**Child-height walking robot for labs, schools and shows**

**Who and why**
- University labs, schools and event firms want a bipedal humanoid that they can afford, program and carry. Full-size machines are too dear, and too heavy to catch.

**Volume and price**
- 3,000 a year.
- Sells at about €9,000; parts and assembly at most €5,000.

**Size and movement**
- No taller than 1.35 m; no heavier than 30 kg, so that two people can lift it.
- 26 driven axes, including a moving waist and head.
- Balances briefly on one bent leg.
- Knees bend at least 130°. Elbows fold at least 130°, whichever way the upper arm is turned. The head nods 30° each way.
- Carries 2 kg at each hand with the arm straight out. Grasping isn't needed.

**Power**
- 33 V nominal battery; one hour at a mean of 200 W.
- Battery changed without tools, and passed to UN 38.3 for air freight.
- One hand-operated stop that cuts the drives. The robot may sink down when stopped.

**Senses**
- Sees in stereo, hears, speaks and has Wi-Fi.

**Handling**
- Hangs from the customer's gantry on two slings during tests. Each lifting point must take 570 N at up to 45° from upright, which is a fall caught at 3 g.

**Surroundings**
- Dry rooms, 5 to 35 °C.
- Smooth outside, with no cables showing.

**Open**
- Processes, suppliers and all internal layout.

**Design reasoning**

**What the brief asks of the joints**

I aim at 25 kg, but size the joints for 27.5 kg, or 270 N, because my running sum of the parts comes nearer to that. On one bent leg, with the knee 0.2 m ahead of the load, the knee needs 270 × 0.2 = 54 N m. The hip joints stand 88 mm from the middle, so the hip's sideways axis needs 270 × 0.088 = 24 N m. A 2 kg load on a straight arm hangs 0.441 m from the shoulder roll axis: 8.7 N m before the arm's own weight.

I split the 26 axes into six a leg, five an arm, two in the waist and two in the head.

**Two sizes of drive for 26 axes**

The price rules out a special drive for each joint. A large motor with one planetary stage gives 2.2 × 5.4 × 0.97 = 11.5 N m, far short of the knee's 54. Two stages of 5.4 give 29:1, and 60 N m peak or 20.6 N m continuous at 1,090°/s.

Using that module everywhere would be simplest. At about 0.86 kg against 0.50 kg it adds nearly 5 kg, which takes 27.5 kg past the 30 kg limit. So twelve large modules, 78 × 56 mm, serve hips, knees, waist and shoulder pitch. Fourteen small ones, 58 mm across, serve the rest, with 33 N m peak and 11.5 N m continuous.

Shoulder roll falls between the two. The payload's 8.7 N m and the arm's three modules at 2.4 N m already make 11.1 N m, without frames and covers. I keep the small motor and output bearing and add a third stage. At 55:1 it holds 21 N m, peaks at 61 N m, and is only 6 mm longer.

Motors, reducers and crossed roller bearings are bought. Housings and caps are die cast; shafts and output flanges are turned from 7075-T6. There are no brakes: the brief lets the robot sink, and 26 brakes would cost money and mass.

**Legs with light feet**

Hip pitch, roll and yaw are three modules in series. The knee module sits on the knee axis and drives the shin directly.

Two modules at the ankle would put about 1 kg at the end of the leg. I place them in the calf instead, 73 and 132 mm below the knee, while the ankle is 310 mm down. Each turns a 34 mm crank and pulls the heel through a rod. Together they pitch the foot; against each other they roll it.

At peak, over the whole stroke, they give at least 50 N m in pitch. Weight on the toe needs 270 × 0.124 = 33 N m. In roll they give 27 N m, and the sole's edge needs 270 × 0.038 = 10 N m. The price is that the rods tie the axes together: roll is ±15°, but only ±10° at the ends of the pitch.

**Elbows and neck that fold**

With the elbow on the upper arm's centreline, the forearm would meet the arm early. I set the elbow axis 26 mm forward, and it folds to 146°. The head pitch axis lies up inside the helmet and the throat stands back, so that the chin can nod in front of it.

**Frames: cast, not milled**

A hip yoke milled from solid starts as a block of about 72 × 64 × 86 mm, over 1 kg of aluminium, and most of it becomes chips. At 3,000 robots a year and this price, the frames are die cast in A380, and only their seats and holes are machined. Castings must leave the die, so their walls are drafted, mostly by 0.6 to 2°, and several are ribbed plates with a standing flange. The thigh frame and the shoulder yoke each need one slide.

Pelvis and torso are each two plates with the module mounts between them. One torso casting serves front and back. Small highly loaded pieces, such as the ankle cross, crank pins and heel axle, are turned from 42CrMo4.

**Hanging from the gantry**

At 45°, 570 N is 403 N upward and 403 N sideways. A forged M6 eye seats its 17 mm collar directly on a cast boss; a tall standoff would lengthen the lever. The sling pulls 25 mm above the seat and the collar's edge is 8.5 mm out: 403 + 403 × 25 / 8.5 = 1.6 kN, or 79 MPa on the thread's 20.1 mm² before preload. Across the ring, 403 × 19 mm on two 6 mm legs gives 180 MPa. C15E bears about 275. The thread ends in a steel nut trapped in the boss, so none is cut in the casting.

**Power and cables through the axes**

A bought 9S2P pack slides into the left flank between the torso plates, and two pinch latches hold it. The power board has a soft-starting switch, six fused branches, and a chopper that sends braking energy above 41 V to a resistor.

Loops outside the joints would show and snag. Every module therefore has a hollow axis, 7.4 mm clear in the large size and 5.4 mm in the small. A thin tube that turns with the output shields the cable from the fast rotor. Cores lie loose so that they twist freely, and their plugs are 3 mm across to pass the tubes. The cables are wear parts.

An 8-core computer with Wi-Fi, a stereo camera, four microphones and a speaker are bought. Two blowers send air through the computer's fins and out at the back.

**Skin**

Covers are injection moulded in PC-ABS, mostly with 2 mm walls; the visor is PC, the shoes are PA6 and the closed fists TPU. Most halves meet front to back, those of the elbow side to side, and each leaves a two-plate mould. Most screws enter from behind or hide under caps and panels.

**Assembly and service**

Modules are built and calibrated first. The pelvis, waist and torso follow, with their covers, the lifting eyes and the battery. The stop button sits in the torso's back cover, and its lead, about 90 mm long, is plugged in before that cover closes. Then come the head, legs and arms. Thighs, shins and whole arms are built aside and bolted on; an arm already wears its covers, and its screws go in through the window under the shoulder cap. A module is held by six screws, which are reached once its covers and the next link are off. Those at waist roll, hip pitch, hip yaw, shoulder pitch and shoulder yaw also need a plate or frame taken off. Bonded trim panels are harder to replace.

**Check against the brief**

- **Volume and price:** not costed; parts and assembly are to be priced against the €5,000 before release. Shared modules, castings, moulded covers and the lack of brakes serve them; the many left and right tools work against them.
- **Height:** met, 1,212 mm with straight legs.
- **Mass:** to be weighed. 25 kg is intended and about 27.5 kg summed, and the larger cells, eyes, guards and castings asked for below add perhaps 1 kg. That leaves 1.5 kg.
- **26 axes:** met.
- **One bent leg:** not shown yet. By the sums the drives just suffice at peak: with that extra 1 kg, at 280 N, the knee needs 280 × 0.2 = 56 N m of its 60. That is too close on an estimated mass and gear loss, so it is to be tested, and the knee's ratio raised if it falls short. The knee's 56 and the hip's 25 N m exceed the continuous 20.6 N m, so only briefly. The castings are to be load-tested: at stall I expect small notches in several to pass A380's 160 MPa, and the upper arm frame may yield locally. These places need larger radii or more metal, sized by calculation at stall, at some cost in mass.
- **Bending:** met, knee 148°, elbow 146°, nod 36°. At 130° the forearm stays clear of the arm, whichever way the upper arm is turned. A fully raised head may turn only 15°, which the controller must enforce.
- **2 kg a hand:** the drives hold it continuously, with 21 N m at the shoulder for 11.1 plus frames and covers, and 11.5 N m at the elbow for 5.2 plus the forearm; the fists' screws and the arm's castings are to be tested.
- **One hour:** just missed. 33 V × 6 Ah = 198 Wh, which is 59 minutes at 200 W with no reserve. Cells that fit the bay give either more charge or their 30 A share of the 60 A peak, not both. The pack needs 21700 cells of 4 Ah, for 33 × 8 = 264 Wh or 79 minutes; they are 70 mm long, so pack and bay must grow, and the room between the torso plates is to be worked out.
- **33 V and tool-free change:** met.
- **UN 38.3:** to be tested by the pack's supplier.
- **Stop:** met by a red mushroom button high on the back, clear of the arms and 30 mm across. The pack's power button cuts the drives too, but it is on the left flank beside the hanging arm and only 10 mm across, so it is slow to find in a hurry. The red button opens the power board's switch to the drives without help from the computer, and the switch then stays open until it is started afresh. Only about 25 mm lies between the button's seat and the power board, so it is a shallow one, 21 mm deep.
- **Senses and Wi-Fi:** met.
- **Lifting:** missed as yet. The eyes bear 570 N by the sums above, but their 70 kg rating is for a straight pull; eyes, plate and boss are to be tested. Eyes dislike a pull across the ring, so I advise a spreader bar. It must be wider than the head, or slings from eyes only 100 mm apart press on it. Lest the robot drop on someone, swivelling eyes rated for 570 N at 45° must replace them. These commonly start at M8, so nuts, bosses and the openings in the skin must grow, clear of the shoulder modules below and the turning head above; that room is to be worked out.
- **5 to 35 °C:** to be tested. The body is vented and not waterproof, which dry rooms allow.
- **Smooth, no cables showing:** missed at the nape and the calf. The head's cables cross an open notch in the neck's rim, below the helmet; a soft collar must cover them and leave room for the nod. At the calf the open slots for the ankle's rods leave the linkage and a short cable in view from behind. The moving rods can also crush fingers: a guard must cover them from calf to heel, stiff on the calf and a bellows below, since the 34 mm cranks move the heel 45 mm up and down. Its room over the ankle's stroke and against the folded thigh is to be worked out; it may cost a few of the knee's 148°, but not the 130° asked. The two lifting eyes and the red button stand out as well.

The guards, neck collar, swivelling eyes, stronger castings and larger pack are not in the model that follows, and they hold up its release.

design.py (build123d, millimetres) builds the pieces and their assembly, and ends with product, the parts list, where each made piece names the folder of its shop programs. Its other words: bodies: what moves as one, the first standing still; joins: how the copies of a body hold; joints: a tree, each at 0 in the pose drawn; loops: pins that close a linkage; couples: gears, screws, belts and cables; cables: drawn only; order: each copy with the way it comes from, and how far; show: about six seconds of the product at work; yearly: how many are made in a year; spec: the ratings, loads, sizes and flows of such a product; drives: what moves each axis; tools: tool points with their payload; balances: it walks, flies, swims or balances. Part 1 of 6:

FILE: design.py
"""Child-height bipedal humanoid with 26 driven axes: die-cast frames, two sizes of joint module, moulded covers."""

import math
from functools import cache, partial
from typing import NamedTuple

from build123d import *


# ---------------------------------------------------------------- skeleton
# x points to the robot's left, y to its back, z up. Limbs are drawn for the left side, straight, each about the joint named.
LEFT, RIGHT = 1, -1
O, X, Y, Z = Vector(0, 0, 0), Vector(1, 0, 0), Vector(0, 1, 0), Vector(0, 0, 1)
FRONT, BACK = -Y, Y

HIP_TILT, SHOULDER_TILT = 25, 15  # the hip pitch axes slope down, the shoulder pitch axes up
HIP_FACE = Vector(69, 0, -93)  # from the waist roll axis, as are all sizes of pelvis, waist and torso
HIP = Vector(88, 0, -161)
SHOULDER_FACE = Vector(82, 0, 238)
SHOULDER = Vector(134, 0, 230)
NECK = Vector(0, -4, 359)  # the head pitch axis lies up inside the helmet
HEAD, HEAD_YAW_Z = Vector(0, 0, -12), 42  # from that axis: the zero of the head's sizes, and the yaw output's face
WAIST_ROLL_Y, WAIST_YAW_Z = 45.5, 45.5
HIP_ROLL_Y = -28  # the back of the yoke's ear, whose hub reaches into the bracket's ring
HIP_YAW = Vector(0, -5, -56)  # from the hip roll axis
HIP_SEAM = -64
KNEE = Vector(0, 22, -224)  # from the hip roll axis
KNEE_X = 15
ANKLE = Vector(0, 5, -310)  # from the knee
ANKLE_HEIGHT = 50
CALF_UPPER, CALF_LOWER = Vector(20.5, -5, -73), Vector(-20.5, -12, -132)  # output faces of the ankle drives
CRANK, CRANK_RISE = 34, 10  # length and angle above level
ROD_SHORT = 2  # the lower rod is so much shorter than a parallelogram's, so that its crank stays under the upper module
ROD_X, HEEL_X = 32, 14  # the rods' upper and lower balls, from the leg's middle
EAR_OFFSET = 31  # from a small module's axis to the ear that passes beside it
ARM_LENGTH = 95  # shoulder roll axis to the yaw output
ELBOW = Vector(0, -26, -176)  # from the shoulder roll axis; so far forward, the folded forearm clears the arm
ELBOW_X = 22  # output face of the elbow and head pitch drives; a spacer bridges to the ear
WRIST = Vector(0, 0, -ARM_LENGTH)  # from the elbow
FOREARM_LENGTH, FOREARM_SEAM = 120, 6

PELVIS_LEAN = -1.1
POSE = {"hip pitch": (-13, -9), "hip roll": (2, -1.5), "hip yaw": (-1, 0), "knee": (14, 18),
        "shoulder pitch": (15, 11), "shoulder roll": (29.5, 17), "shoulder yaw": (-29, -27), "elbow": (-38, -29), "forearm roll": (20, 0),
        "waist roll": 3.5, "waist yaw": -3, "head pitch": 0, "head yaw": -4}
RANGES = {"hip pitch": (-168, 146), "hip roll": (-60, 100), "hip yaw": (-157, 157), "knee": (-10, 148), "ankle pitch": (-50, 33), "ankle roll": (-15, 15),
          "shoulder pitch": (-180, 120), "shoulder roll": (-13, 142), "shoulder yaw": (-110, 110), "elbow": (-146, 35), "forearm roll": (-110, 110),
          "waist roll": (-30, 30), "waist yaw": (-150, 150), "head pitch": (-36, 36), "head yaw": (-115, 115)}
# The two links of a joint clear each other over its whole range. The controller keeps the limbs off the trunk and off each other, and turns a fully raised head by 15 degrees at most.
# The two rods tie the ankle's axes: at the ends of its pitch the controller keeps its roll within 10 degrees

# ---------------------------------------------------------------- covers
WALL, SEAM, DRAFT = 2, 0.2, 1.5  # SEAM: each half stands back so far from the parting
SHUT = 3  # lean of the faces on which cavity and core shut
CORNER_R = 1  # in a corner where two walls meet
BOND = 0.1  # glue line under a trim panel
WELL_R, WELL_BORE_R, WELL_FLOOR, WELL_HOLE_R, KEYHOLE_R = 3.9, 2.6, 1.5, 1.4, 1.1
POST_R, PILOT_R, PILOT_DEPTH, PILOT_DRAFT, BOSS_DRAFT, END_DRAFT = 2.1, 0.9, 18, 0.55, 0.7, 0.7  # a post is cored down to the skin, as far as its pin may reach
GUSSET = (1, 2, 16)  # four brace each post: thickness, start below its tip, slope in degrees
LAP, LAP_PLAY = 1.6, 0.1  # the back half's tongue reaches so far past the parting into the front half's rebate
STAY, STAY_SIZE, INSERT = 60, (4.5, 5), (3.5, 4)  # a spacer across a deep body: its length; across its flats, and its thread's length; the insert in its post
ROW_PITCH, CLOSE_PITCH = 9, 4  # between the sections of a sculpted body; closer where it curves tightly
FAR = 300  # length of a cutter that passes right through

# Rows of the sculpted bodies: height, x from, x to, y from, y to, fullness (2 an ellipse, 5 nearly square; front and back if they differ), parting.
HELMET_ROWS = [(-30, -22, 22, -59, 34, 2.4, 0), (-21, -33, 33, -64, 42, 2.3, 0), (-10, -41.5, 41.5, -67, 50, 2.2, 0), (5, -48.5, 48.5, -69, 57, 2.15, 0),
               (30, -54, 54, -70.5, 65, 2.15, 0), (58, -56.5, 56.5, -70, 68, 2.15, 0), (121, -56.5, 56.5, -69.5, 68, 2.15, 0)]
HELMET_CROWN = 56
VISOR = [(8, 45, 30), (36, 52, 2), (40.5, 36, 6), (34, -4, 6), (19, -15, 3), (10, -7, 4)]
BROW_SEAM, GROOVE = ((35, 51), (60, 82)), 0.8
VISOR_LAP = 3
CHIN, CHEEK_HOLE = [(9.5, -9, 2), (16, -15, 2), (11, -20, 2)], (46.5, 33)
JAW = [(-90, -27, 0), (-49, -27, 20), (-2, -2, 30), (70, 16, 0), (70, -60, 0), (-90, -60, 0)]  # the helmet's lower edge, from the side
EAR, EAR_R, EAR_DISH = (5, 38), 22, (13, 0.7)  # its middle in y and z; the radius and depth of its dish

TORSO_ROWS = [(50, -42, 42, -50, 50, 3.4, 0), (62, -50, 50, -57, 58, 3.4, 0), (90, -65, 65, -64, 68, 3.2, 0), (116, -76, 76, -68, 75, 3.2, 0),
              (160, -80, 80, -72, 80, 3.2, 0), (198, -83, 83, -76, 82, 3.3, 0), (215, -87, 87, -77, 81, 3.5, 0), (245, -86, 86, -72, 75, 3.8, 0),
              (268, -82, 82, -59, 63, 3.8, 0), (280, -76, 76, -47, 52, 3.4, 0), (290, -62, 62, -32, 40, 3, 0)]
TORSO_BOTTOM, TORSO_TOP = 55, 285
NECK_ROWS = [(277, -52, 52, -33, 43, 2.3, 0), (285, -47, 47, -27.5, 41, 2.3, 0), (290, -41, 41, -24, 38, (2.2, 2.4), 0), (297, -34, 34, -20.5, 35.5, (2.1, 2.5), 0), (306, -30, 30, -18.5, 33.5, (2.1, 2.5), 0),
             (320, -27.5, 27.5, -18.5, 33, (2.1, 2.5), 0), (339, -27, 27, -18.5, 33, (2.1, 2.5), 0)]  # the throat stands back, so that the chin nods down before it
NECK_RIM = [(-40, 332, 0), (0, 327.5, 0), (12, 331, 20), (18, 336.8, 6), (45, 338.6, 0), (45, 360, 0), (-40, 360, 0)]  # from the side; it passes under the pitch module
NECK_CABLES = (-40, -8, 326, 350)  # their notch in the rim
NECKLINE = ([(52, -5, 0), (48, 33, 28)], [(52, -5, 0), (48, 45, 36)])  # half the cut-outs of chest plate and back yoke
ARMHOLE_EDGE = ((-20, 249, 32), (22, 249, 32))  # y, z and radius of the arcs on which they end blunt beside the shoulders
CHEST = [(0, 204, 0), (13, 204, 3), (30, 183, 3), (53, 189, 3), (61, 198, 3), (100, 202, 0), (100, 300, 0)]
BELLY = {"upper": [(11, 198, 3), (28, 176, 2), (41, 180, 2), (35, 128, 3), (26, 119, 2), (14, 134, 3)], "lower": [(11, 128, 3), (25, 112, 2), (33, 118, 2), (29, 76, 6), (21, 67, 5)]}
YOKE = [(26, 246, 6), (62, 202, 6), (100, 202, 0), (100, 300, 0)]

PELVIS_BACK = [(0, -126, 0), (27, -126, 16), (68, -39, 7), (46, -11, 4)]
PELVIS = [*PELVIS_BACK, (34, -11, 3), (34, 38, 33)]
PELVIS_FRONT_Y, PELVIS_BACK_Y, PELVIS_EDGE, PELVIS_CROWN = 68, 66, 14, (-48, 300)  # crown: height of its summit, radius
PELVIS_VENT = [(25, -52, 1), (40, -41, 1), (46, -51, 1), (35, -65, 1)]
PELVIS_FACET = [(25, -7, 2), (18, -34, 20), (22, -61, 10), (31, -76, 6), (14, -104, 4)]
ROLL_DOME_R, ROLL_DOME_Y, ROLL_DOME_Z = 47, 110.5, -3

# The hip from the front: its outline on the parting, and those of its flat front and back. The pitch output's face cuts its inner side open.
HIP_OUTLINE = [(43.3, -43.3, 43), (43.3, 16, 70), (29.5, 82, 12), (-43.3, 114, 3), (-43.3, -43.3, 43)]
HIP_FRONT = [(41.8, -41.8, 41.5), (41.8, 14, 60), (20, 74, 10), (-41.8, 123, 3), (-41.8, -41.8, 41.5)]
HIP_BACK = [(37, -37, 36.7), (37, 15, 60), (20, 72, 10), (-37, 100, 3), (-37, -37, 36.7)]
HIP_WALL, HIP_BLUNT = 2.4, (-60, -37, 13.8, 50)  # the inner wall ends blunt under that face
HIP_DEPTHS = (10, 30.6), (24, 38)  # toward front and back: where its edge starts to round, and its face
HIP_YOKE_ROOM = [(30, 0, 0), (30, -33, 0), (36.8, -43, 0), (36.8, -90, 0)]  # half of what the yoke needs
HIP_ROLL_ROWS = [(HIP_SEAM, -45, 45, -54, 44, 2.4, -5), (-45, -45, 45, -52, 42, (2.8, 2.4), -5), (-20, -43, 43, -50, 40, (3.6, 2.4), -5), (10, -43, 43, -48, 40, (4.4, 2.4), -5),
                 (24, -43, 43, -47, 40, (4.6, 2.4), -5), (50, -43, 43, -38, 40, (5, 2.4), -5)]
GABLE = [(-60, 60, 0), (-60, -12, 0), (-41, 16, 14), (0, 47, 12), (41, 16, 14), (60, -12, 0), (60, 60, 0)]
HIP_CAP_R = 23
THIGH_ROWS = [(40.5, -26, 27, -55, -7, 3, -27), (60, -32, 34, -64, -5, (2.6, 3), -27), (82, -37, 39, -72, 4, (2.4, 2.6), -27), (102, -41, 43, -77, 22.2, (2.4, 2.55), -27),
              (128, -44, 46, -78, 23.5, 2.4, -27), (159.5, -45, 45, -77, 23, 2.4, -27)]
KNEE_ROWS = [(-26, -15, 15, -33, 0, 4, -22), (-18, -16, 16, -41, 0, 4, -22), (-10, -17, 17, -45, 0, 4, -22), (10, -19.5, 19.5, -49, 0, 4, -22), (40, -22, 22, -53, 0, 3.6, -22)]
KNEE_CABLE, KNEE_CRANK = 26, -21  # the shin's cable leaves the knee so many degrees forward of down, and the upper crank swings in there
GROMMET_D, YOKE_HOLE_Z, SHIN_HOLE_R, SPACER_HOLE = 9, -45.5, 47.5, (6, 5.2)  # lined cable holes; the spacer's diameter and height
KNEE_R, KNEE_BARREL = 44, (43.4, 30.3)  # room for the knee; the radius and half width of its blue barrel
KNEE_CAP = [(43.3, 30.7), (42.7, 41.4, 2), (26, 50.3, 2)]  # the inner cap's rim, shoulder and face: radius, and how far in
KNEE_EAR = (40.7, 23, 40.5)  # the outer cap's radius, rim and crown
KNEE_BOSS, KNEE_BEAD = [(8.5, 12, 3), (10.5, -4, 6), (9, -13, 2)], (5.5, 8.5, -22, -14.5)  # the pad on the knee's cover and the two ribs below it
KNEE_HOOD = (14, -6, 19)  # the raised hood on the knee's inner cap: half width, bottom and top
KNEE_FLANK = [(14.5, -60, 0), (14.5, -15, 2), (40, -15, 0), (40, -60, 0)]  # room for the shin's plate
SHIN_ROWS = [(-205, -25, 25, -33, 23, 5, 2), (-192, -29, 29, -41, 26, (4.2, 3.8), 2), (-177, -34, 34, -49, 30, (3.8, 3.2), 2), (-158, -39, 39, -55, 33, (4.3, 3.4), 2), (-130, -39.5, 39.5, -57, 34, (4.9, 3.6), 2),
             (-100, -39.5, 39.5, -56, 34, (4.3, 3.8), 2), (-72, -39.5, 39.5, -54, 34, (4.2, 4.6), 2), (-45, -38.5, 39.5, -52.5, 30, (4, 4.4), 2), (-20, -36, 39.5, -51.5, 26, 4.2, 2),
             (0, -36, 39.3, -48.5, 26, 4.5, 2), (16, -36, 38.7, -45, 26, 4.5, 2), (29, -36, 37.5, -37.5, 26, 4.5, 2), (40, -36, 36, -25, 26, 4.5, 2)]  # its outer flank runs up into the knee's ear
SHIN_PANEL = [(11, -162, 3), (17, -142, 3), (29, -133, 6), (50, -106, 0), (50, 38, 0)]
SHIN_FLANK = [(-39, -200, 0), (-37, -82, 12), (8, -48, 0), (8, -200, 0)]  # the panel's rear edge, from the side
SHIN_RIDGE = [(-172, -12, 12, -53, -30, 3, -40), (-130, -15, 15, -60, -30, 3, -40), (-85, -17, 17, -58, -30, 3, -40), (-45, -17, 17, -55, -30, 3, -40), (-18, -16, 16, -52.5, -30, 3, -40)]
KNEE_NOTCH = [(-60, 60, 0), (-60, -5, 0), (-19.5, -5, 0), (-12, -23, 3), (12, -23, 3), (19.5, -6, 20), (22.5, 14, 30), (31.5, 39, 0), (31.5, 60, 0)]
SHIN_TOP, SHIN_EAR_R = -13, 37.5  # where the blue cover ends; the panel runs on round the knee's outer cap, and shows so much of it
# The shoe, level by level: height, toe, heel, half widths at toe, ball and heel, radii of toe and heel.
SHOE_ROWS = [(-44, -124, 62, 33, 38, 29.5, 25, 25), (-37, -122.3, 61.5, 32.2, 37.2, 28.8, 24.4, 24.4), (-31.5, -115, 58.5, 29.3, 34.3, 27, 22, 23), (-27, -99, 55, 26.5, 32, 25.6, 20, 22),
             (-21, -74, 45, 24, 29, 24, 17, 20), (-15, -51, 22, 21.5, 25, 22, 14, 17), (-11, -36, -4, 19, 21, 19, 9, 11)]
SOLE_TOP, SOLE_DRAFT, SOLE_EDGE, SHOE_BALL = -40, 6, 3, 0.27  # the ball lies at this share of the length
TOE_BUMPER = [(21, SOLE_TOP - 1, 0), (17.5, -36.5, 1)]  # the sole rises before the toe
INSTEP = [(19, -42, 3), (16, -80, 40), (9, -102, 6)]
ANKLE_OPENING = [(17, -33, 4), (24.5, -14, 8), (24, 14, 30), (18.5, 45.3, 7)]

SHOULDER_ROWS = [(1, -40, 42, -37, 37, 3.8, 0), (15, -47.8, 38.2, -37, 37, (4.6, 4.3), 0), (30, -53.2, 33.6, -37, 36, (5.4, 5), 0), (40, -55, 30.6, -37, 35, (6, 5.6), 0),
                 (83.5, -56, 28.3, -37, 35, (6, 5.6), 0)]  # along the pitch axis
SHOULDER_END, SHOULDER_FLOOR = (35, "barrel", -0.22), -29.2
SHOULDER_ARM = [(-44, -17, 0), (-18, -24, 0), (0, 20, 0), (1, 35, 2), (-32, 27, 4), (-55, 31, 0)]  # the bracket's plate, from its flange to its ring
ARM_EAR_R, ARM_NECK, SHOULDER_CAP_R = 36, 30, 21.5  # the ear narrows to its neck
ARM_ROWS = [(-ARM_LENGTH, -34, 34, -40.2, 37, (2.6, 2.1), 0), (-82, -35, 35, -42, 37, (2.8, 2.1), 0), (-62, -35, 35, -43, 37, (2.9, 2.1), 0), (-44, -34.5, 34.5, -44, 37, (3.1, 2.1), 0),
            (-29, -32, 32, -44, 37, (4, 2.1), 0), (-13, -35, 35, -44, 37, (6, 2.1), 0), (ARM_EAR_R, -37, 37, -44, 37, (6.5, 2.1), 0)]
CAP_SEAT_Y, CAP_WINDOW_R = 43.4, 17.5  # the ledge on which the cap is bonded, and the window for the yoke's screws
ARM_VENT = Vector(28, -18, -84)  # a small hole in each lower corner of the arm's front cover
UPPER_ARM_ROWS = [(-34, -34, 25, -34, 34, 6, 0), (4, -34, 25, -34, 35, 6, 0), (20, -34, 25, -28, 40, (5.2, 6.3), 3), (33, -32, 25, -14, 44, (4.2, 5.6), 12), (45, -27.5, 26, 1.6, 47.5, (3.8, 4.2), 22),
                  (54, -28.5, 27, 3.6, 50.5, (3.7, 3), 25), (62, -30, 29, -1.2, 54, (3.2, 2.6), 26), (71, -31.8, 31.3, -7.4, 58, (2.7, 2.4), 26), (80, -33.5, 33.5, -12, 62, 2.3, 26)]
ELBOW_R, ELBOW_DISH = 34, (20, -36, 20)  # the dish's half width, bottom and top
ELBOW_NOTCH = (-10, -25, -95)  # in the rim of the inner cover, at which the forearm's zero is set: from x, to y, up to z
ELBOW_ROWS = [(WRIST.Z - FOREARM_SEAM + 0.5, -39, 32.5, -32.5, 39, (2.2, 4.1), 0), (-70, -39.5, 32.5, -32.5, 39.5, (2.2, 4.1), 0), (-42, -39, 32.5, -32.5, 39.5, (2.2, 4.1), 0), (-22, -35, 33, -32.5, 39.5, (2.2, 4.1), 0),
              (-6, -33, 33, -32.5, 39.5, (2.2, 4.1), 0), (33, -33, 33, -32.5, 39.5, (2.2, 4.1), 0)]  # height, forward from, to, x from, to
FOREARM_WALL = 2.2
FOREARM_ROWS = [(-FOREARM_LENGTH, -19, 20, -19, 19, 2.3, 0), (-86, -23, 25, -23, 24, 2.3, 0), (-46, -28, 32, -28, 31, 2.4, 0), (-FOREARM_SEAM - 0.5, -32, 38, -32, 37, 2.6, 0)]
FIST_ROWS = [(-76, -20, 26.5, -27, 32, 3.2, 0), (-54, -21, 29.5, -28.5, 33, 3.2, 0), (-36, -24, 30, -28, 32, 3.1, 0), (-24, -25, 27.5, -26, 28, 2.8, 0), (-12, -20.5, 22.5, -22, 22.5, 2.4, 0), (-0.3, -17.5, 18.5, -18, 18, 2.3, 0)]
CURL = [(10, -33, 8), (34, -55, 15), (27, -84, 16), (-30, -79, 24), (-50, -51, 26), (-44, -22, 19), (-22, -14, 12), (-4, -20, 8)]  # the middle finger, from its knuckle to its tip
FINGERS = {"front": [(0, 10.5), (3, 25)], "back": [(0, 10.5), (2.5, 23.5), (6, 35.5)]}  # how far each lies within that curl, and reaches from the parting
FINGER_R, FIST_WALL = 8, 2.5
THUMB_ROWS = [(-70, -29, -9, -35, -8, 2.6, -16), (-58, -22, -2, -38, -8, 2.6, -16), (-42, -19, 0, -39, -8, 2.6, -16), (-26, -17.5, 2, -35.5, -8, 2.6, -15), (-13, -14.5, 3, -28, -6, 2.6, -12), (-3, -10.5, 3, -20.5, -4, 2.6, -8)]
GRIP = [(-35.5, -54, 7), (-22, -52, 5), (-22, -28, 5), (-33.5, -29, 6)]


class Mount(NamedTuple):
    """A cover screw: where its well's floor lies on the frame, and the way it points. With a grip it passes so much frame and cuts into the other cover's post, or ends in a stay of that length; without, the frame is tapped."""
    at: tuple
    way: Vector
    grip: float | None = None


HEAD_MOUNTS = [*(Mount((s * 27, 28, 63.5), FRONT) for s in (1, -1)), Mount((0, 47, 94), FRONT), *(Mount((s * x, 28, z), FRONT, STAY) for s in (1, -1) for x, z in ((44, 62), (34, 92)))]
TORSO_MOUNTS = [*(Mount((s * x, 18, z), FRONT, STAY) for s in (1, -1) for x, z in ((50, 92), (34, 274))), *(Mount((s * x, 50.5, z), FRONT) for s in (1, -1) for x, z in ((28, 92), (50, 178)))]
PELVIS_MOUNTS = [Mount((0, -51, 24), BACK), Mount((0, 13, -116), FRONT, STAY), Mount((36, 51, -42), FRONT), Mount((-36, 51, -42), FRONT)]
HIP_MOUNTS = [Mount((0, -27.5, 35.5), BACK), Mount((-24.5, -27.5, 26), BACK), Mount((16, -8, 68.5), FRONT, 0)]  # the first two lie behind the gable
HIP_ROLL_MOUNTS = [Mount((s * 32, -27.5, -49.5), FRONT, 5.5) for s in (1, -1)]
HIP_CAP_MOUNTS = [Mount((s * 13, -33, s * 12), BACK) for s in (1, -1)]
THIGH_MOUNTS = {"front": [Mount((s * 19.5, y, z), FRONT, 3.5) for s in (1, -1) for y, z in ((-44.5, 62), (-55.5, 92))],  # screwed from inside
                "back": [Mount((0, -12.55, 56), FRONT), Mount((0, 19.7, 142), FRONT)]}
KNEE_MOUNTS = [Mount((0, -44.2, 29), BACK)]
KNEE_EAR_MOUNTS = [Mount((20, s * 15.6, s * 9), -X) for s in (1, -1)]
SHIN_MOUNTS = [Mount((0, -39.7, -54), BACK), Mount((0, -48.7, -130), BACK), Mount((0, 22.1, -104), FRONT), Mount((0, 19.1, -168), FRONT)]
SHOE_MOUNTS = [Mount((s * x, y, -45), Z, 3) for s in (1, -1) for x, y in ((22, -76), (14, 49))]
SHOULDER_MOUNTS = [Mount((-25, -14, 34), FRONT, 0), Mount((-32.5, 12, -13), FRONT), Mount((-30, 12, 23), FRONT)]
ARM_MOUNTS = [Mount((0, -38, -54), BACK), Mount((0, -38, -82), BACK), Mount((0, 33.7, -82), FRONT)]
UPPER_ARM_MOUNTS = [*(Mount((x, -ELBOW.Y - grip / 2, 37.5), BACK, grip) for x, grip in ((10.5, 6.5), (-17.5, 5.9))), *(Mount((s * 26, -ELBOW.Y, 72), BACK, 0) for s in (1, -1))]
YOKE_MOUNTS = [Mount((0, -35.6, -50), BACK), Mount((0, -35.85, -78), BACK)]  # on the elbow's yoke
ELBOW_MOUNTS = [*(Mount((-y, 0, z), -X) for (_, y, z), _, _ in YOKE_MOUNTS), *(Mount((0, 33.6, z), X, 0) for z in (-54, -82))]
FOREARM_MOUNTS, FOREARM_SADDLES = [Mount((0, -6, z), FRONT, 3.5) for z in (-46, -92)], (-16, -110)  # and the ribs by which both halves sit on the frame
FIST_MOUNTS = [Mount((0, 2, z), FRONT, 4) for z in (-26, -52)]

# ---------------------------------------------------------------- joint modules
class Drive(NamedTuple):
    """A joint module. z runs out of the output face, which is z = 0."""
    name: str
    d: float
    length: float
    stand: float  # the output face stands so far before the mounting face
    recess: float  # z of the floor of the output's recess for the cable
    screw: int
    circle: float  # screws of the housing
    nose: float  # its pilot
    flange: float
    hub_circle: float  # screws of the output
    pilot: float
    hub_r: float  # radius of a link's flange on it
    bearing: tuple  # bore, circle of its rollers, pilot in the housing, width
    bosses: tuple  # circle and diameter of the carrier's three bosses
    gear: tuple  # outside, length, module
    stages: tuple  # from the motor on: teeth of the sun, width of the teeth
    motor: tuple  # outside, stack, length over the windings, air gap diameter, rotor bore, rim
    rating: tuple  # the motor's N m, rated and peak, and its turns a minute
    rotor_bearing: tuple
    shank: float  # across the flats of the first sun's hexagon
    tube: float
    tail_bearing: tuple  # carries the tube's far end, and the output's magnet, in the rotor shaft
    dowels: tuple  # of the output: number, diameter, length, and how far they stand in the link


LARGE = Drive("Large", 78, 56, 5.5, -8, 4, 68, 58, 54, 40, 28, 26, (47, 54.5, 61, 8), (38, 6), (62, 13, 0.65), ((20, 3), (20, 6)), (70, 10, 20, 51, 40, 2), (0.75, 2.2, 5300), (15, 21, 4), 11, 8, (8, 14, 4), (1, 4, 10, 4))
SMALL = Drive("Small", 58, 55, 4.5, -6.5, 3, 50, 42, 38, 26, 18, 18, (32, 39.5, 44, 7.5), (26, 4.5), (45, 12, 0.45), ((20, 2.6), (20, 5.4)), (50, 14, 22, 35, 26, 1.6), (0.42, 1.2, 9200), (12, 18, 4), 8.5, 6, (6, 12, 4), (1, 3, 10, 3))
LONG = SMALL._replace(name="Shoulder", length=61, gear=(45, 18, 0.45), stages=((20, 2.4), (40, 3.6), (40, 6.6)), dowels=(3, 4, 16, 7))  # shoulder roll: the small module with a third stage, and hardened dowels for its torque
RING, PLANETS, STAGE_EFFICIENCY = 88, 4, 0.97  # all stages run in one ring gear
BEARING_FLANGE, KEEPER_SEAT, MODULE_SCREW = 4.5, 2.2, 16  # a frame's screws pass the output bearing's flange and clamp it on the housing
CARRIER_SPIGOT, CLAMP_GAP, CLAMP_SCREW = 1.6, 0.2, 10  # three screws draw output flange and carrier together on the bearing's inner ring
CAP_DEPTH, CAP_WALL, CAP_SEAT = 7.5, 1.5, 3
BOARD_D, BOARD_T, BOARD_BORE, BOARD_SCREW_Y, BOARD_GAP = 46, 1.2, 10, 15.5, 0.3
PLUG, PLUG_RADII, PLUG_CABLE, SOCKET_WINDOW = (3.4, 11, 6.9), (13.5, 17), 4.9, 14  # size; middles of the inner and the outer one from the axis; cable above the board
ROTOR_MAGNET, OUTPUT_MAGNET, ENCODER_GAP = (34, 28, 1), (17, 2.5), 1.9  # outside, bore, thickness; outside, thickness; both faces from the housing's back
HUB_WALL, HUB_LIP, HUB_LENGTH, TUBE_WALL, ROTOR_HOLLOW, TAIL_GAP = 1, 1.5, 5, 0.3, 19, 0.3
AIR_GAP, PILOT_H, PILOT_PLAY, BOND_PLAY, BUSH_PLAY, SLIP = 0.6, 2, 0.04, 0.04, 0.3, 0.02
PRESS, SHRINK_FIT, RING_FIT, JOURNAL_FIT = 0.02, 0.06, 0.014, 0.01  # interference of pins, of knurled seats, and of a bearing's outer and inner ring
PHASE_R, PHASE_ANGLES, PHASE_PIN, PHASE_HOLE, PHASE_SOCKET = 21, (138, 180, 222), 1.5, 2.35, (2.3, 3.8)  # the stator's pins; their sockets' diameter and length
STATOR_LUG = (4, 1.8, 3)  # its notch in the housing's back: width, depth beyond the bore, length
HEAT_PAD = (14.5, 4.8, 122, 238, 1)  # inner radius, width, from and to in degrees, free thickness
TRANSISTOR_H, PAD_SQUEEZE = 1, 0.2  # the board's screws press the transistors so far into the pad
GAP = 0.5  # between a frame's ring and the link that turns in front of it
STOCK, CORE_STOCK = 0.5, 0.6  # left on castings for machining
CAST_DRAFT, TALL_DRAFT = 2, 0.6
CLEARANCE = {2: 2.4, 2.5: 2.9, 3: 3.4, 4: 4.5, 6: 6.6}
TAP_DRILL = {2: 1.6, 2.5: 2.05, 3: 2.5, 4: 3.3, 5: 4.2}
HEAD_D = {3: 6.72, 4: 8.96}  # ISO 10642
POINT = 0.3  # length of a 118 degree drill's point, in diameters

# ---------------------------------------------------------------- frames
PLATE_Y, PLATE_T = 46, 4.5  # pelvis and torso are two plates each, with the module mounts between them
HIP_LEG_SCREWS, SHOULDER_LEG_SCREWS = (35, 50), (24, 48)  # behind the output face
LEG_WIDTH, LEG_DOWEL, DOWEL_OUT = 14, 9, 4.3  # half a leg's width; a dowel stands beside each screw, and so far into the plate
DOWEL_PLAY = 0.1  # in the plates, so that both dowels of a leg go in
HIP_CUP_R, HIP_CUP_DEPTH = 45, 21
HIP_GUSSET = (27, 12)  # of the bracket's flange: its reach, and its height there
HIP_DIMPLE = (-31, 30.5, 4, 3)  # cores out the place where collar and flange meet: x, z, radius, depth
HIP_COLLAR, HIP_COLLAR_RIM = [(4, 90, 148), (7.6, 128, 136)], 12  # width, from and to in degrees; it is wider where it meets the flange; its rim before the hip's middle
THIGH_CUP_R, THIGH_LEG = 42.3, (3.6, 30)  # the mount's two legs: wall, and half their arc in degrees
THIGH_SCREW, THIGH_DOWEL = (43.7, 25, 3.7), (43.2, 3.1)  # from the yaw axis, degrees from a leg's middle, and their bosses' radii
THIGH_FLANGE, THIGH_RELIEF, THIGH_DOWEL_OUT = 5.5, 0.8, 4  # over the pads; so far the rest of the flange stands clear of the module's cap
THIGH_RIM = [(9, -47, 30), (23, -42, 4), (23, -33, 4), (16, -25, 4)]  # a quarter of the flange
THIGH_BOX = [(-34, 22, 0), (-44.35, 22, 2), (-44.35, 34, 0), (-47.1, 38, 0), (-63, 88, 10), (-64, 110, 0), (6, 110, 0), (-12, 72, 20), (-13, 36, 0)]  # its stem, from the side
THIGH_BOX_X, THIGH_WALL, KNEE_COLLAR = -13, 2.8, (3.6, 36, 164)  # the collar's width, from and to in degrees
BASE_SCREW, BASE_DOWEL, NECK_SCREW = (13, 78), (18, 85.5), (9, 254)  # x, z on the torso plates
BOARD_POSTS, POST_H = [(s * 34, z) for s in (1, -1) for z in (150, 204)], 4
FAN_AT, FAN, FAN_PITCH, FAN_INTAKE = (15.5, 129), (30, 10), 24, 18
COMPUTER_LIFT = 7  # its fins stand between it and the front plate, in the fans' stream
RESISTOR_AT, RESISTOR, RESISTOR_HOLES = (38, 124), (11, 19, 10), (15.9, 14.3)
THERMAL_FUSE = (8, 11, 4)  # bonded on the resistor's top, in series with it
SPEAKER_Z, SPEAKER = 228, (36, 5.5)
CABLE_HOLE = (96, 8)  # height, radius
ARM_CABLE_HOLES = [Vector(s * 43.8, PLATE_Y + PLATE_T, 196.8) for s in (1, -1)]
WEB_HOLE = Vector(0, -30.1, -39.3)  # for the cable, on the inner face of the shoulder's yoke
EYE_AT = Vector(50, 32, 278)  # the seat of a lifting eye's collar, just under the shell
EYE_THREAD, EYE_COLLAR, EYE_RING = (6, 13), (17, 6), (28, 16, 31)  # diameter and length; diameter and height; outside, inside and top above the seat
EYE_NUT, EYE_NUT_PLAY, EYE_ROOM = (10, 5.2), 0.1, 11.5  # across its flats, and height; the radius of the covers' windows, in which the ring turns
EYE_SLOT = (5, 270, 40)  # the end of such a window: its half width, its height, and the lean of its sides
EYE_BOSS_R, EYE_SHELF, EYE_FLOOR, EYE_DRAFT = 9.3, 5.5, 2.8, 1  # the boss's nose; its metal above and below the nut; the draft of its flanks and pocket
EYE_ROOT, EYE_GUSSET = (249, 268), 4.5  # the boss's foot and top on the plate; the thickness of its two gussets
IMU_Z, IMU_SCREW_X, IMU_BOARD = -66, 13, (34, 22)
BATTERY_X, BATTERY_Y, BATTERY_Z = (-56, 78), 34, (114, 184)
BATTERY_MIDDLE, BATTERY_PLAY = sum(BATTERY_Z) / 2, 0.25
BATTERY_GUIDE, BATTERY_CATCH = (30, 44, 13), (51, 55.5, 6)  # x from and to; the guides' middles, and the catches' edges, above and below the pack's middle
BARB, LATCH_Y = (2.5, 9), 36.5  # its height and the length of its lead-in; the outer face of the arm that carries it
LATCH_ROOT, LATCH_WIDTH, LATCH_T, LATCH_TRAVEL = 0, 16, 3.5, 5.5
BATTERY_SCREWS = (50, (138, 160))  # x and z of the socket's screws
VENT_Z, OUTLET_Z = (110, 116, 122, 128, 134), (207, 213, 219, 225)
SPEAKER_SLOTS = (219, 224, 229, 234)
STOP_AT, STOP_LAND = Vector(0, 80.6, 186), 78.4  # the stop button's seat, sunk in the torso's back, and y of its nut's seat inside
STOP_THREAD, STOP_BODY, STOP_COLLAR, STOP_HEAD = (16, 10), (15, 21), (23, 2.5), (30, 16)  # diameters, and how far each reaches from the seat
STOP_NUT = (20, 2.5)  # across its flats, and height
MICROPHONES = [(s * 16, z) for s in (1, -1) for z in (68, 84)]
CAMERA_Z, HEAD_LEG_Y = 36, 47
NECK_STEM = (-7, 16)  # the post's column, from and to in y
NECK_GUSSET = (15, 22, 6)  # under the yoke's flange: its inner face, its foot on the ear, its tip
SHIN_X, SHIN_T, CHEEK_X = 20, 4.5, 13.5
SHIN_FRONT = [(-40, -49.5), (-40, -76), (-49, -112), (-49, -146), (-26.5, -203.5)]
KNEE_RIBS, KNEE_RIB = [[(-30, 4), (-30.5, -20), (-39.5, -50), (-39.5, -74)], [(25.3, 4), (25.3, -21)]], (5, 11)  # on the outside of the knee's ear; width and height
KNEE_PAD = [(-33, -38, 0), (-27, -12, 0), (-21, -17, 0), (0, -34, 26), (21, -17, 0), (27, -12, 0), (27, -25, 0), (22, -30, 0), (8, -34, 3), (-2, -44, 3), (-22, -47, 0), (-36, -56, 0)]
SHIN_BACK = [(19, -160), (13, -203.5)]
STRUT = [(-198, 19.9, -26, 12), (-240, 18.2, -16.5, 12), (-272, 17.2, -10, 13), (-289, 17, -8, 15), (-310, 17, -7, 17)]  # below the cuff: height, half width, front, back
STRUT_END, STRUT_EDGE, STRUT_WALL, ANKLE_HUB = -289, 3, 3.6, (11.6, 9.5)  # where its box ends in the fork; the hubs' radii at root and face
SHIN_SCREWS = [(-40, -103), (18, -104), (-32, -174), (15, -168), (-12, -232), (7, -258)]
SHIN_DOWELS, SHIN_PAD = [(-37, -161), (-3.8, -274)], -12.4  # the plate's pads lie on the frame's milled pillars, all at this x
WAIST_BEARING, WAIST_FLANGE = (12, 21, 5), (23, 1.1)  # the outer ring is pressed in up to its flange; the inner ring floats on the pivot
PITCH_BUSH, ROLL_BUSH, BUSH_WALL = (10, 7, 18), (8, 7.5, 15), 1  # the ankle's flanged bushes: bore, length, flange
RUNNING_PLAY, END_PLAY = 0.03, 0.1
CRANK_PIN, CRANK_BOSS, CRANK_STUD = (8, 12), 9.6, 13.5  # its seat and its head; the boss's radius; the stud's length
CRANK_WASHER = (15, 5.3, 2)  # DIN 7349; it lies sunk in the crank, under the ball
YAW_RIB, EAR_RIB = (14.4, 27.2, -45), (21, 25, 29)  # hip yoke: x from, x to and top of the ribs on its flange; x of the ear's ribs, inside low, inside high and outside
SPINE = [(9.2, 77.5, 0), (8, 68, 14), (-21.5, 41.5, 4), (-21.5, 31, 2), (-10, 15, 0)]  # upper arm: the free edge of its deep rib, in x and z
ELBOW_COLLAR = (3.5, 22, 94, -10)  # the wall round the module in which that rib ends: width, from and to in degrees, and its reach in x
ELBOW_LOBE = 70  # up to this angle the collar runs on to the ring's outer face
RING_LIFT = {"elbow": 3, "forearm roll": 3, "hip roll": 3}  # a ring that is so much thicker, toward the link that turns before it
FOREARM_RIB = (4.5, 7.9, 15, 6, 3.2)  # x from and to; height at the root, the wrist and the tip
LUG_Y = (9.3, 15.5)
FOOT_FLOOR, HEEL_PAD, HEEL_SCREW_X, HEEL_RIBS = -45, -36, 11.5, (27.5, 39.5)  # the heel post stands on the foot's two keels, with a screw under each end of its ribs
HEEL_SCREWS = [Vector(s * HEEL_SCREW_X, y, FOOT_FLOOR) for s in (1, -1) for y in HEEL_RIBS]
HEEL_BOSS, AXLE_SEAT, AXLE_FIT, AXLE_COLLAR = (10.5, 7.5), 12, 0.03, (14, 0.8)  # radius and half length; the axle is pressed in up to its collar
FOOT_PLATE = [(27, -114, 20), (32, -76, 20), (24, 56, 19)]
ROD_END = (5, 10, 5, 16, 11.11, 27, 11, 8)  # bore, width over the ball's necks, eye width, eye, ball, centre to end, thread depth, shank
ROD_D, ROD_STUD, ROD_THREAD = 7, 15, 9  # the stud is screwed so far into its rod end
SPACER, SPACER_DOWEL = EAR_OFFSET - ELBOW_X, (3, 16, 12)  # its dowel's diameter and length, and how far that stands out of the output
HUB_T = {"hip roll": 5 + RING_LIFT["hip roll"], "shoulder roll": 8, "elbow": 5, "head pitch": 5, "upper calf": 6.5, "lower calf": 6.5}  # flanges that are thicker than a module's ring
SHOULDER_WEB = [(11, -38.3, 0), (18, -35.8, 0), (23.4, -31.4, 0), (23.5, -29.6, 0)]  # half its section at the foot
SHOULDER_EAR, EAR_FULL = [(11, -40.7, 0), (19, -38.4, 0), (25.8, -32, 0), (25.9, -29.6, 0)], -40  # and above that height, where it fills the cover
EAR_GROOVES, GROOVE_FLOOR = [(-2.6, 2.6, -46, 0), (-2.6, 2.6, -75, -61), (-13, 13, -92.5, -87.5), (9, 11.5, -90, -14.5), (-11.5, -9, -90, -14.5)], -37  # x and z from and to; the cable lies in the first
WING_TOP, YOKE_DRAFT = [(-32, -33, 0), (-30, -33, 0), (-27.5, -41, 6), (-5, -62, 0)], 0.55  # the wings' upper edge, from the side
ELBOW_WEB = [(4.2, -36, 0), (5, -36.6, 0), (11, -36.6, 0), (14, -36.3, 0), (21, -33.2, 0), (25.5, -28.5, 0), (25.5, -25.3, 0), (15.6, -25.3, 0), (8, -29.6, 30)]  # it curves round the module; the cover's screws stand in its groove


# ---------------------------------------------------------------- shapes that many pieces use
FACING = Plane(origin=(0, 0, 0), x_dir=X, z_dir=FRONT)  # outlines in x and z, heights toward the front
SIDEWAYS = Plane.YZ  # outlines in y and z, heights along x
UPRIGHT = Plane(origin=(0, 0, 0), x_dir=Z, z_dir=Y)  # rows run up, the covers part front from back


def slope(degrees):
    return math.tan(math.radians(degrees))


def direction(place, v):
    return (place * Location(v)).position - place.position


def both(half):
    """A symmetric outline from its half on the +x side."""
    half = [p for p in half if p[0]]
    return [*half, *((-u, v, r) for u, v, r in reversed(half))]


def box_outline(u0, u1, v0, v1, r=0):
    return [(u0, v0, r), (u1, v0, r), (u1, v1, r), (u0, v1, r)]


def strip(line, width):
    """An outline of a wall along points (u, v), width toward +u."""
    return [(u, v, 0) for u, v in line] + [(u + width, v, 0) for u, v in reversed(line)]


def outline(corners, inset=0, height=0):
    """A closed wire through corners (u, v, radius), set in by inset."""
    points = [Vector(u, v, height) for u, v, _ in corners]
    hand = math.copysign(1, sum(a.X * b.Y - b.X * a.Y for a, b in zip(points, points[1:] + points[:1])))
    ways = [(b - a).normalized() for a, b in zip(points, points[1:] + points[:1])]
    turns = [math.atan2(a.cross(b).Z, a.dot(b)) for a, b in zip(ways[-1:] + ways, ways)]
    points = [p + Z.cross(a + b) * (hand * inset / (1 + a.dot(b))) for p, a, b in zip(points, ways[-1:] + ways, ways)]
    radii = [max(r - inset * math.copysign(1, turn * hand), 0.8) if r else 0 for (_, _, r), turn in zip(corners, turns)]
    legs = [r * math.tan(abs(turn) / 2) for r, turn in zip(radii, turns)]
    room = [min(1, ((b - a).length - 0.2) / max(p + q, 1e-9)) for a, b, p, q in zip(points, points[1:] + points[:1], legs, legs[1:] + legs[:1])]
    ends, edges = [], []
    for k, point in enumerate(points):
        leg = legs[k] * min(room[k - 1], room[k])
        ends.append((point - ways[k - 1] * leg, point + ways[k] * leg))
    for k, (start, end) in enumerate(ends):
        if radii[k]:
            edges.append(Edge.make_tangent_arc(start, ways[k - 1], end))
        edges.append(Edge.make_line(end, ends[(k + 1) % len(ends)][0]))
    return Wire(edges)


def prism(corners, start, end, at=Plane.XY, draft=0, inset=0):
    """The outline from one height to another; it narrows toward the end by the draft."""
    if not draft:
        return Solid.extrude(at * Face(outline(corners, inset, start)), at.z_dir * (end - start))
    return Solid.make_loft([at * outline(corners, inset, start), at * outline(corners, inset + slope(draft) * abs(end - start), end)], ruled=True)


def peg(at, way, radius, length, draft=0):
    """A cylinder from a point along a direction; it narrows by the draft."""
    plane = Plane(origin=at, z_dir=way)
    return Solid.make_cone(radius, radius - slope(draft) * length, length, plane) if draft else Solid.make_cylinder(radius, length, plane)


def through(at, way, radius):
    return peg(Vector(at) - way * (FAR / 2), way, radius, FAR)


def turned(corners, angle):
    c, s = math.cos(math.radians(angle)), math.sin(math.radians(angle))
    return [(u * c - v * s, u * s + v * c, r) for u, v, r in corners]


def bow(r, width, start, end):
    """An outline of a wall along an arc about the origin, between two angles from +u."""
    def side(radius):
        corner = radius / math.cos(math.radians(end - start) / 2)
        return [turned([point], angle)[0] for point, angle in (((radius, 0, 0), start), ((corner, 0, radius), (start + end) / 2), ((radius, 0, 0), end))]
    return side(r + width) + side(r)[::-1]


def spun(profile, at=Plane.XY):
    """A solid of revolution from (radius, height, corner radius) or (radius, height)."""
    corners = [(*p, 0)[:3] for p in profile]
    return at * Solid.revolve(Plane.XZ * Face(outline(corners)), 360, Axis.Z)


def revolved(profile, bores=()):
    """A turned piece: its half section (radius, z) revolved about z, then its holes."""
    with BuildPart() as part:
        with BuildSketch(Plane.XZ):
            with BuildLine():
                Polyline(*profile, close=True)
            make_face()
        revolve(axis=Axis.Z)
        if bores:
            add([drilled(bore) for bore in bores], mode=Mode.SUBTRACT)
    return part.part


def section(x, y0, y1, z0, z1, below, above, mid, lean):
    """The outline across a body at x: four curves, whose halves lean in from the parting by the draft."""
    y, edges = (y0 + y1) / 2, []
    for z, fullness, sides in ((z0, below, (y0, y1)), (z1, above, (y1, y0))):
        k = (8 * 2 ** (-1 / fullness) - 4) / 3
        for side, order in zip(sides, (1, -1)):
            shoulder = side + math.copysign(min(lean * abs(z - mid) * k, abs(y - side) * 0.4), y - side)
            edges.append(Edge.make_bezier(*[(x, side, mid), (x, shoulder, mid + k * (z - mid)), (x, y + k * (shoulder - y), z), (x, y, z)][::order]))
    return Wire(edges)


def rounded(row, depth, how, drift=0):
    """Rows that close an end over depth: a "dome", a "barrel" about the pull or a "roller" across it; its middle may drift sideways."""
    x, y0, y1, z0, z1, below, above, mid = row
    y, out = (y0 + y1) / 2, []
    for f in (0.12, 0.2, 0.3, 0.4, 0.5, 0.6, 0.7, 0.8, 0.87, 0.93, 0.97, 0.99, 1):
        fy, fz = {"dome": (f, f), "roller": (1, f), "barrel": (f, 1 - (1 - f) ** 4 * 0.3)}[how]
        middle = y + drift * abs(depth) * math.sqrt(1 - f * f)
        out.append((x + depth * (1 - math.sqrt(1 - f * f)), middle + (y0 - y) * fy, middle + (y1 - y) * fy, mid + (z0 - mid) * fz, mid + (z1 - mid) * fz, below, above, mid))
    return out

def even(rows, pitch):
    """Rows at even steps, on curves that pass through the given ones and never overshoot them."""
    steps = [math.hypot(b[0] - a[0], max(abs(v - u) for u, v in zip(a[1:5], b[1:5]))) for a, b in zip(rows, rows[1:])]
    rates = [[(v - u) / h for u, v in zip(a, b)] for a, b, h in zip(rows, rows[1:], steps)]
    slopes = [rates[0], *([2 * p * q / (p + q) if p * q > 0 else 0 for p, q in zip(a, b)] for a, b in zip(rates, rates[1:])), rates[-1]]
    out, count = [], min(max(round(sum(steps) / pitch), 12), 26)
    for i in range(count):
        s, k = i * sum(steps) / (count - 1), 0
        while k < len(steps) - 1 and s > steps[k]:
            s, k = s - steps[k], k + 1
        t, h = s / steps[k], steps[k]
        out.append([(1 + 2 * t) * (1 - t) ** 2 * a + t * (1 - t) ** 2 * h * p + t * t * (3 - 2 * t) * b + t * t * (t - 1) * h * q for a, b, p, q in zip(rows[k], rows[k + 1], slopes[k], slopes[k + 1])])
    return out


def laid(rows, wall=0, start=None, end=None, pitch=ROW_PITCH):
    """The rows with their ends closed, set in by wall; an open end of a room runs on past the skin."""
    rows = [(*r[:5], *(r[5] if isinstance(r[5], tuple) else (r[5], r[5])), r[6]) for r in rows]
    near = [(rows[max(k - 1, 0)], rows[min(k + 1, len(rows) - 1)]) for k in range(len(rows))]
    rows = [(r[0], *(r[i] + wall * math.hypot(1, (b[i] - a[i]) / (b[0] - a[0])) * (1 if i % 2 else -1) for i in range(1, 5)), *r[5:]) for r, (a, b) in zip(rows, near)]
    for way, how in ((1, start), (-1, end)):
        first, rest = (rows[0], rows[1:]) if way > 0 else (rows[-1], rows[-2::-1])
        first = (first[0] + way * (wall if how else -wall / 4), *first[1:])
        rows = ((rounded(first, way * (how[0] - wall), *how[1:]) if how else [first]) + rest)[::way]
    return even(rows, pitch)


def body(rows, wall=0, start=None, end=None, at=UPRIGHT, pitch=ROW_PITCH):
    """A smooth solid through rows. start, end: (depth, how) closes that end. Flat ends fall back from the parting by a little draft."""
    rows = laid(rows, wall, start, end, pitch)
    near = [(rows[max(k - 1, 0)], rows[min(k + 1, len(rows) - 1)]) for k in range(len(rows))]
    steep = [min(math.hypot(1, max(abs(b[1] - a[1]), abs(b[2] - a[2])) / (b[0] - a[0])), 4) for a, b in near]
    solid = Solid.make_loft([at * section(*r, slope(DRAFT) * s) for r, s in zip(rows, steep)])
    for how, (x, *_, mid), way in ((start, rows[0], -1), (end, rows[-1], 1)):
        if how or wall <= 0:
            solid = solid.cut(flat(Plane(origin=at.from_local_coords((x, 0, mid)), x_dir=at.y_dir, z_dir=at.x_dir * way), -0.6 if how and how[1] == "dome" else -0.01))
    return solid


def flat(at, level, start=-FAR, lean=END_DRAFT):
    """All beyond a flat face whose y is the pull; the face falls back on both sides of the parting."""
    low = level - 100 * slope(lean)
    return prism([(-100, low, 0), (0, level, 0), (100, low, 0), (100, level + 60, 0), (-100, level + 60, 0)], start, FAR, Plane(origin=at.origin, x_dir=at.y_dir, z_dir=at.x_dir))


def pillow(corners, height, edge, wall, at):
    """An outline that rises with draft from below the parting to a flat top with a rounded edge."""
    top, r = height - wall, edge - wall
    levels = [(-5, wall - 5 * slope(DRAFT)), (top - r, wall + (top - r) * slope(DRAFT))]
    arc = [(top - r + r * math.sin(math.radians(a)), levels[1][1] + r * (1 - math.cos(math.radians(a))) + r * a / 900) for a in (0, 20, 40, 60, 80)]
    side, crown = (Solid.make_loft([at * outline(corners, inset, h) for h, inset in part]) for part in (levels, arc))
    return side.fuse(crown)


def crowned(base, face, start, height, wall, way):
    """An outline on the parting that rises toward the front (way 1) or back, and from start on rounds over to a smaller flat face."""
    def level(h, share):
        corners = [tuple(p + (q - p) * share for p, q in zip(a, b)) for a, b in zip(base, face)]
        return FACING * outline(corners, wall + h * slope(DRAFT), way * h)
    arc = [(math.sin(math.radians(a)), 1 - math.cos(math.radians(a)) + a / 900) for a in (0, 20, 40, 60, 80)]
    crown = Solid.make_loft([level(start + (height - wall - start) * rise / arc[-1][0], share / arc[-1][1]) for rise, share in arc])
    return Solid.make_loft([level(0, 0), level(start, 0)]).fuse(crown)


def eased(form, of, where=lambda edge: True):
    """A body that is made of others, rounded along the edges in which they meet."""
    return form.solid().fillet(CORNER_R, new_edges(*of, combined=form).filter_by(where))


def beyond(pull, parting):
    """All that lies on the far side of a flat parting, given as a coordinate along the pull."""
    return prism(box_outline(-2 * FAR, 2 * FAR, -2 * FAR, 2 * FAR), parting - FAR, parting, Plane(origin=(0, 0, 0), z_dir=pull))


class Shell(NamedTuple):
    """A moulded cover: its outer body, what the core takes out of that, and what the cavity takes out."""
    outer: Solid
    room: list
    bosses: list
    windows: list
    pull: Vector


def post(tip, pull, bore, braced):
    """A hollow post with its gussets; the cover's skin ends it."""
    (t, start, lean), r, at = GUSSET, POST_R - PILOT_R + bore, Plane(origin=tip, x_dir=Z if pull.Z == 0 else X, z_dir=pull)
    reach = r + 40 * slope(lean)
    fins = [prism(turned(box_outline(-reach, reach, -t / 2, t / 2), angle), 0, 45, at, -PILOT_DRAFT) & peg(tip + pull * start, pull, r - 0.2, 40, -lean) for angle in (45, 135)]
    stem = peg(tip, pull, r, 90, -BOSS_DRAFT)
    return (stem.fuse(*fins) if braced else stem).cut(peg(tip, pull, bore, PILOT_DEPTH, PILOT_DRAFT))


def shell(form, pull, parting=0, mounts=(), notches=(), windows=(), proud=0, wall=WALL, ribs=(), pads=(), lapped=False, braced=True):
    """The cover on the pull's side of a body. parting: its coordinate along the pull, or a solid beyond it. Notches open toward the parting, windows away from it."""
    far = beyond(pull, parting + SEAM) if isinstance(parting, (int, float)) else parting
    if lapped and pull == BACK:
        far = far.cut(form((wall + LAP_PLAY) / 2).cut(far.translate(-pull * (SEAM + LAP))))
    elif lapped:
        far = far.fuse(form((wall - LAP_PLAY) / 2) & far.translate(pull * (LAP + LAP_PLAY - SEAM)))
    bosses, windows = list(ribs), list(windows)
    for at, way, grip in mounts:
        if way == -pull:  # a well for the screw's head
            bosses.append(peg(at, pull, WELL_R, 90, -BOSS_DRAFT))
            floor = Vector(at) + pull * WELL_FLOOR
            windows.append(peg(floor, pull, WELL_BORE_R, 90, -BOSS_DRAFT).fuse(peg(at, pull, WELL_HOLE_R, 2 * WELL_FLOOR)))
        elif way == pull and grip is not None:  # a post for its thread
            bosses.append(post(Vector(at) + pull * grip, pull, INSERT[0] / 2 if grip == STAY else PILOT_R, braced))
    return Shell(form(-proud).fuse(*pads) if pads else form(-proud), [form(wall - proud), far, *notches], bosses, windows, pull)


def raised(form, corners, height, start, at=FACING):
    """A pad inside an outline, so high on a body's skin; its drafted sides rise from start."""
    return form(-height) & prism(corners, start, start + 35, at, DRAFT)


def sunk(form, corners, depth, start, at=FACING):
    """What a dish inside an outline takes out of a body's skin."""
    return prism(corners, start, start + 35, at, -DRAFT).cut(form(depth))


def trim(form, pull, corners, at, parting=0, thickness=WALL, under=False, notches=(), windows=()):
    """A panel inside an outline that lies on a cover, or under it."""
    way = pull.dot(at.z_dir)
    surround = prism(box_outline(-FAR, FAR, -FAR, FAR + 100), -9 * way, 129 * way, at).cut(prism(corners, -10 * way, 130 * way, at, END_DRAFT, -0.8))
    return shell(form, pull, parting, notches=notches, windows=[surround, *windows], proud=-WALL - BOND if under else thickness + BOND, wall=thickness)


@cache
def moulded(shell_of, *which):
    cover = shell_of(*which)
    with BuildPart() as part:
        add(cover.outer)
        for hollow in cover.room:
            add(hollow.cut(*cover.bosses) if cover.bosses else hollow, mode=Mode.SUBTRACT, clean=False)
        for window in cover.windows:
            add(window, mode=Mode.SUBTRACT, clean=False)
    return part.part


def handed(part, side):
    """The piece as drawn, or its mirror image for the right side."""
    return part if side == LEFT else part.mirror(Plane.YZ)


# ---------------------------------------------------------------- head
@cache
def helmet_form(wall):
    return body(HELMET_ROWS, wall, end=(HELMET_CROWN, "dome"))


def helmet_shell(pull):
    jaw = prism(JAW, -FAR, FAR, SIDEWAYS)
    if pull == FRONT:
        seams = [prism(strip([(s * u, v) for u, v in BROW_SEAM], s * GROOVE), 6, 90, FACING).cut(helmet_form(GROOVE)) for s in (1, -1)]
        ports = [peg((s * CHEEK_HOLE[0], -25, CHEEK_HOLE[1]), FRONT, 0.7, 20, -BOSS_DRAFT) for s in (1, -1)]
        return shell(helmet_form, pull, 0, HEAD_MOUNTS, notches=[jaw], windows=[prism(both(VISOR), 20, FAR, FACING), *seams, *ports], pads=[raised(helmet_form, both(CHIN), 1.2, 48)], lapped=True)
    return shell(helmet_form, pull, 0, HEAD_MOUNTS, windows=[jaw, *(peg((x, 30, z), BACK, 1, 60) for x, z in MICROPHONES)], lapped=True)


def make_helmet(pull):
    return moulded(helmet_shell, pull)


def visor_shell():
    """Smoked polycarbonate, black to the eye from outside; the cameras look through it."""
    rim = [(u + VISOR_LAP, v + math.copysign(VISOR_LAP, v), r + VISOR_LAP) for u, v, r in VISOR[1:5]]
    return trim(helmet_form, FRONT, both(rim), FACING, 40, under=True)


def make_visor():
    return moulded(visor_shell)


def ear_cap_shell():
    (y, z), (r, depth) = EAR, EAR_DISH
    dish = sunk(helmet_form, box_outline(y - r, y + r, z - r, z + r, r), depth - WALL - BOND, 45, SIDEWAYS)
    return trim(helmet_form, X, box_outline(y - EAR_R, y + EAR_R, z - EAR_R, z + EAR_R, EAR_R), SIDEWAYS, 20, windows=[dish])


def make_ear_cap(side):
    return handed(moulded(ear_cap_shell), side)


# ---------------------------------------------------------------- torso and pelvis
def shoulder_plane(side):
    """The shoulder pitch output face, z outward."""
    tilt = math.radians(SHOULDER_TILT)
    return Plane(origin=(side * SHOULDER_FACE.X, 0, SHOULDER_FACE.Z), x_dir=(-side * math.sin(tilt), 0, math.cos(tilt)), z_dir=(side * math.cos(tilt), 0, math.sin(tilt)))


def hip_plane(side):
    """The hip pitch output face, z outward."""
    tilt = math.radians(HIP_TILT)
    return Plane(origin=(side * HIP_FACE.X, 0, HIP_FACE.Z), x_dir=(side * math.sin(tilt), 0, math.cos(tilt)), z_dir=(side * math.cos(tilt), 0, -math.sin(tilt)))


@cache
def chest_form(wall):
    lean, low, high = 100 * slope(SHUT), TORSO_BOTTOM + wall, TORSO_TOP - wall
    ends = prism([(-100, low + lean, 0), (0, low, 0), (100, low + lean, 0), (100, high - lean, 0), (0, high, 0), (-100, high - lean, 0)], -FAR, FAR, SIDEWAYS)
    rings = [peg(p.origin + p.z_dir * (2 - wall / 2), -p.z_dir, 42.8 - wall, 30) for p in map(shoulder_plane, (LEFT, RIGHT))]
    trunk = body(TORSO_ROWS, wall)
    form = trunk & ends
    form = eased(form, (trunk, ends), lambda edge: edge.center().Z < TORSO_ROWS[1][0] and edge.bounding_box().size.Y > 1) if wall == WALL else form
    return form.fuse(*rings)


def torso_form(pull, wall):
    chest, neck = chest_form(wall).cut(*armholes(wall)), body(NECK_ROWS, wall)
    return chest.fuse(neck) if wall else eased(chest.fuse(neck), (chest, neck), lambda edge: edge.center().dot(pull) > 0)


def armholes(wall=0):
    """The flats against which the shoulders turn."""
    return [flat(shoulder_plane(side), -0.5 - wall, -47) for side in (LEFT, RIGHT)]


def torso_notches():
    """For the shoulder mounts, the battery, the waist and the neck; their edges lean from the parting."""
    def opening(half, low, high, r):
        rise = half * slope(SHUT)
        return prism([(-half, low, r), (0, low - rise, 0), (half, low, r), (half, high, r), (0, high + rise, 0), (-half, high, r)], 55, 130, SIDEWAYS)
    r, faces = LARGE.d / 2 + 1.7, map(shoulder_plane, (LEFT, RIGHT))
    rings = [peg(at.origin - at.z_dir * 7, at.z_dir, r, 12).cut(flat(at, r * slope(SHUT) - 0.8, lean=SHUT)) for at in faces]
    door = opening(BATTERY_Y + 0.8, BATTERY_Z[0] - 0.5, BATTERY_Z[1] + 0.5, 6)
    latches = opening(LATCH_Y + BARB[0] + 0.6, BATTERY_MIDDLE - LATCH_WIDTH / 2 - 1, BATTERY_MIDDLE + LATCH_WIDTH / 2 + 1, 1.5)
    return [*rings, door.fuse(latches), peg((0, 0, TORSO_BOTTOM - 5), Z, 30, 12), prism(NECK_RIM, -FAR, FAR, SIDEWAYS)]


def eye_outline(side, r, back, draft):
    """From above: a round nose before a lifting eye's axis, and flanks that widen toward the back."""
    x, y = side * EYE_AT.X, EYE_AT.Y
    front, rear = r - r * slope(draft), r + (back - y) * slope(draft)
    return [(x - front, y - r, r), (x + front, y - r, r), (x + rear, back, 0), (x - rear, back, 0)]


def eye_slots():
    """Round each lifting eye's collar; toward the back they narrow, and end blunt where the skin is steep"""
    (half, floor, lean), top = EYE_SLOT, TORSO_TOP + 15
    trough = prism(both([(half, floor, 2), (half + (top - floor) * slope(lean), top, 0)]), -66, EYE_ROOM + 1 - EYE_AT.Y, FACING, SHUT)
    return [prism(eye_outline(side, EYE_ROOM, 70, SHUT), floor, top) & trough.translate(X * side * EYE_AT.X) for side in (LEFT, RIGHT)]
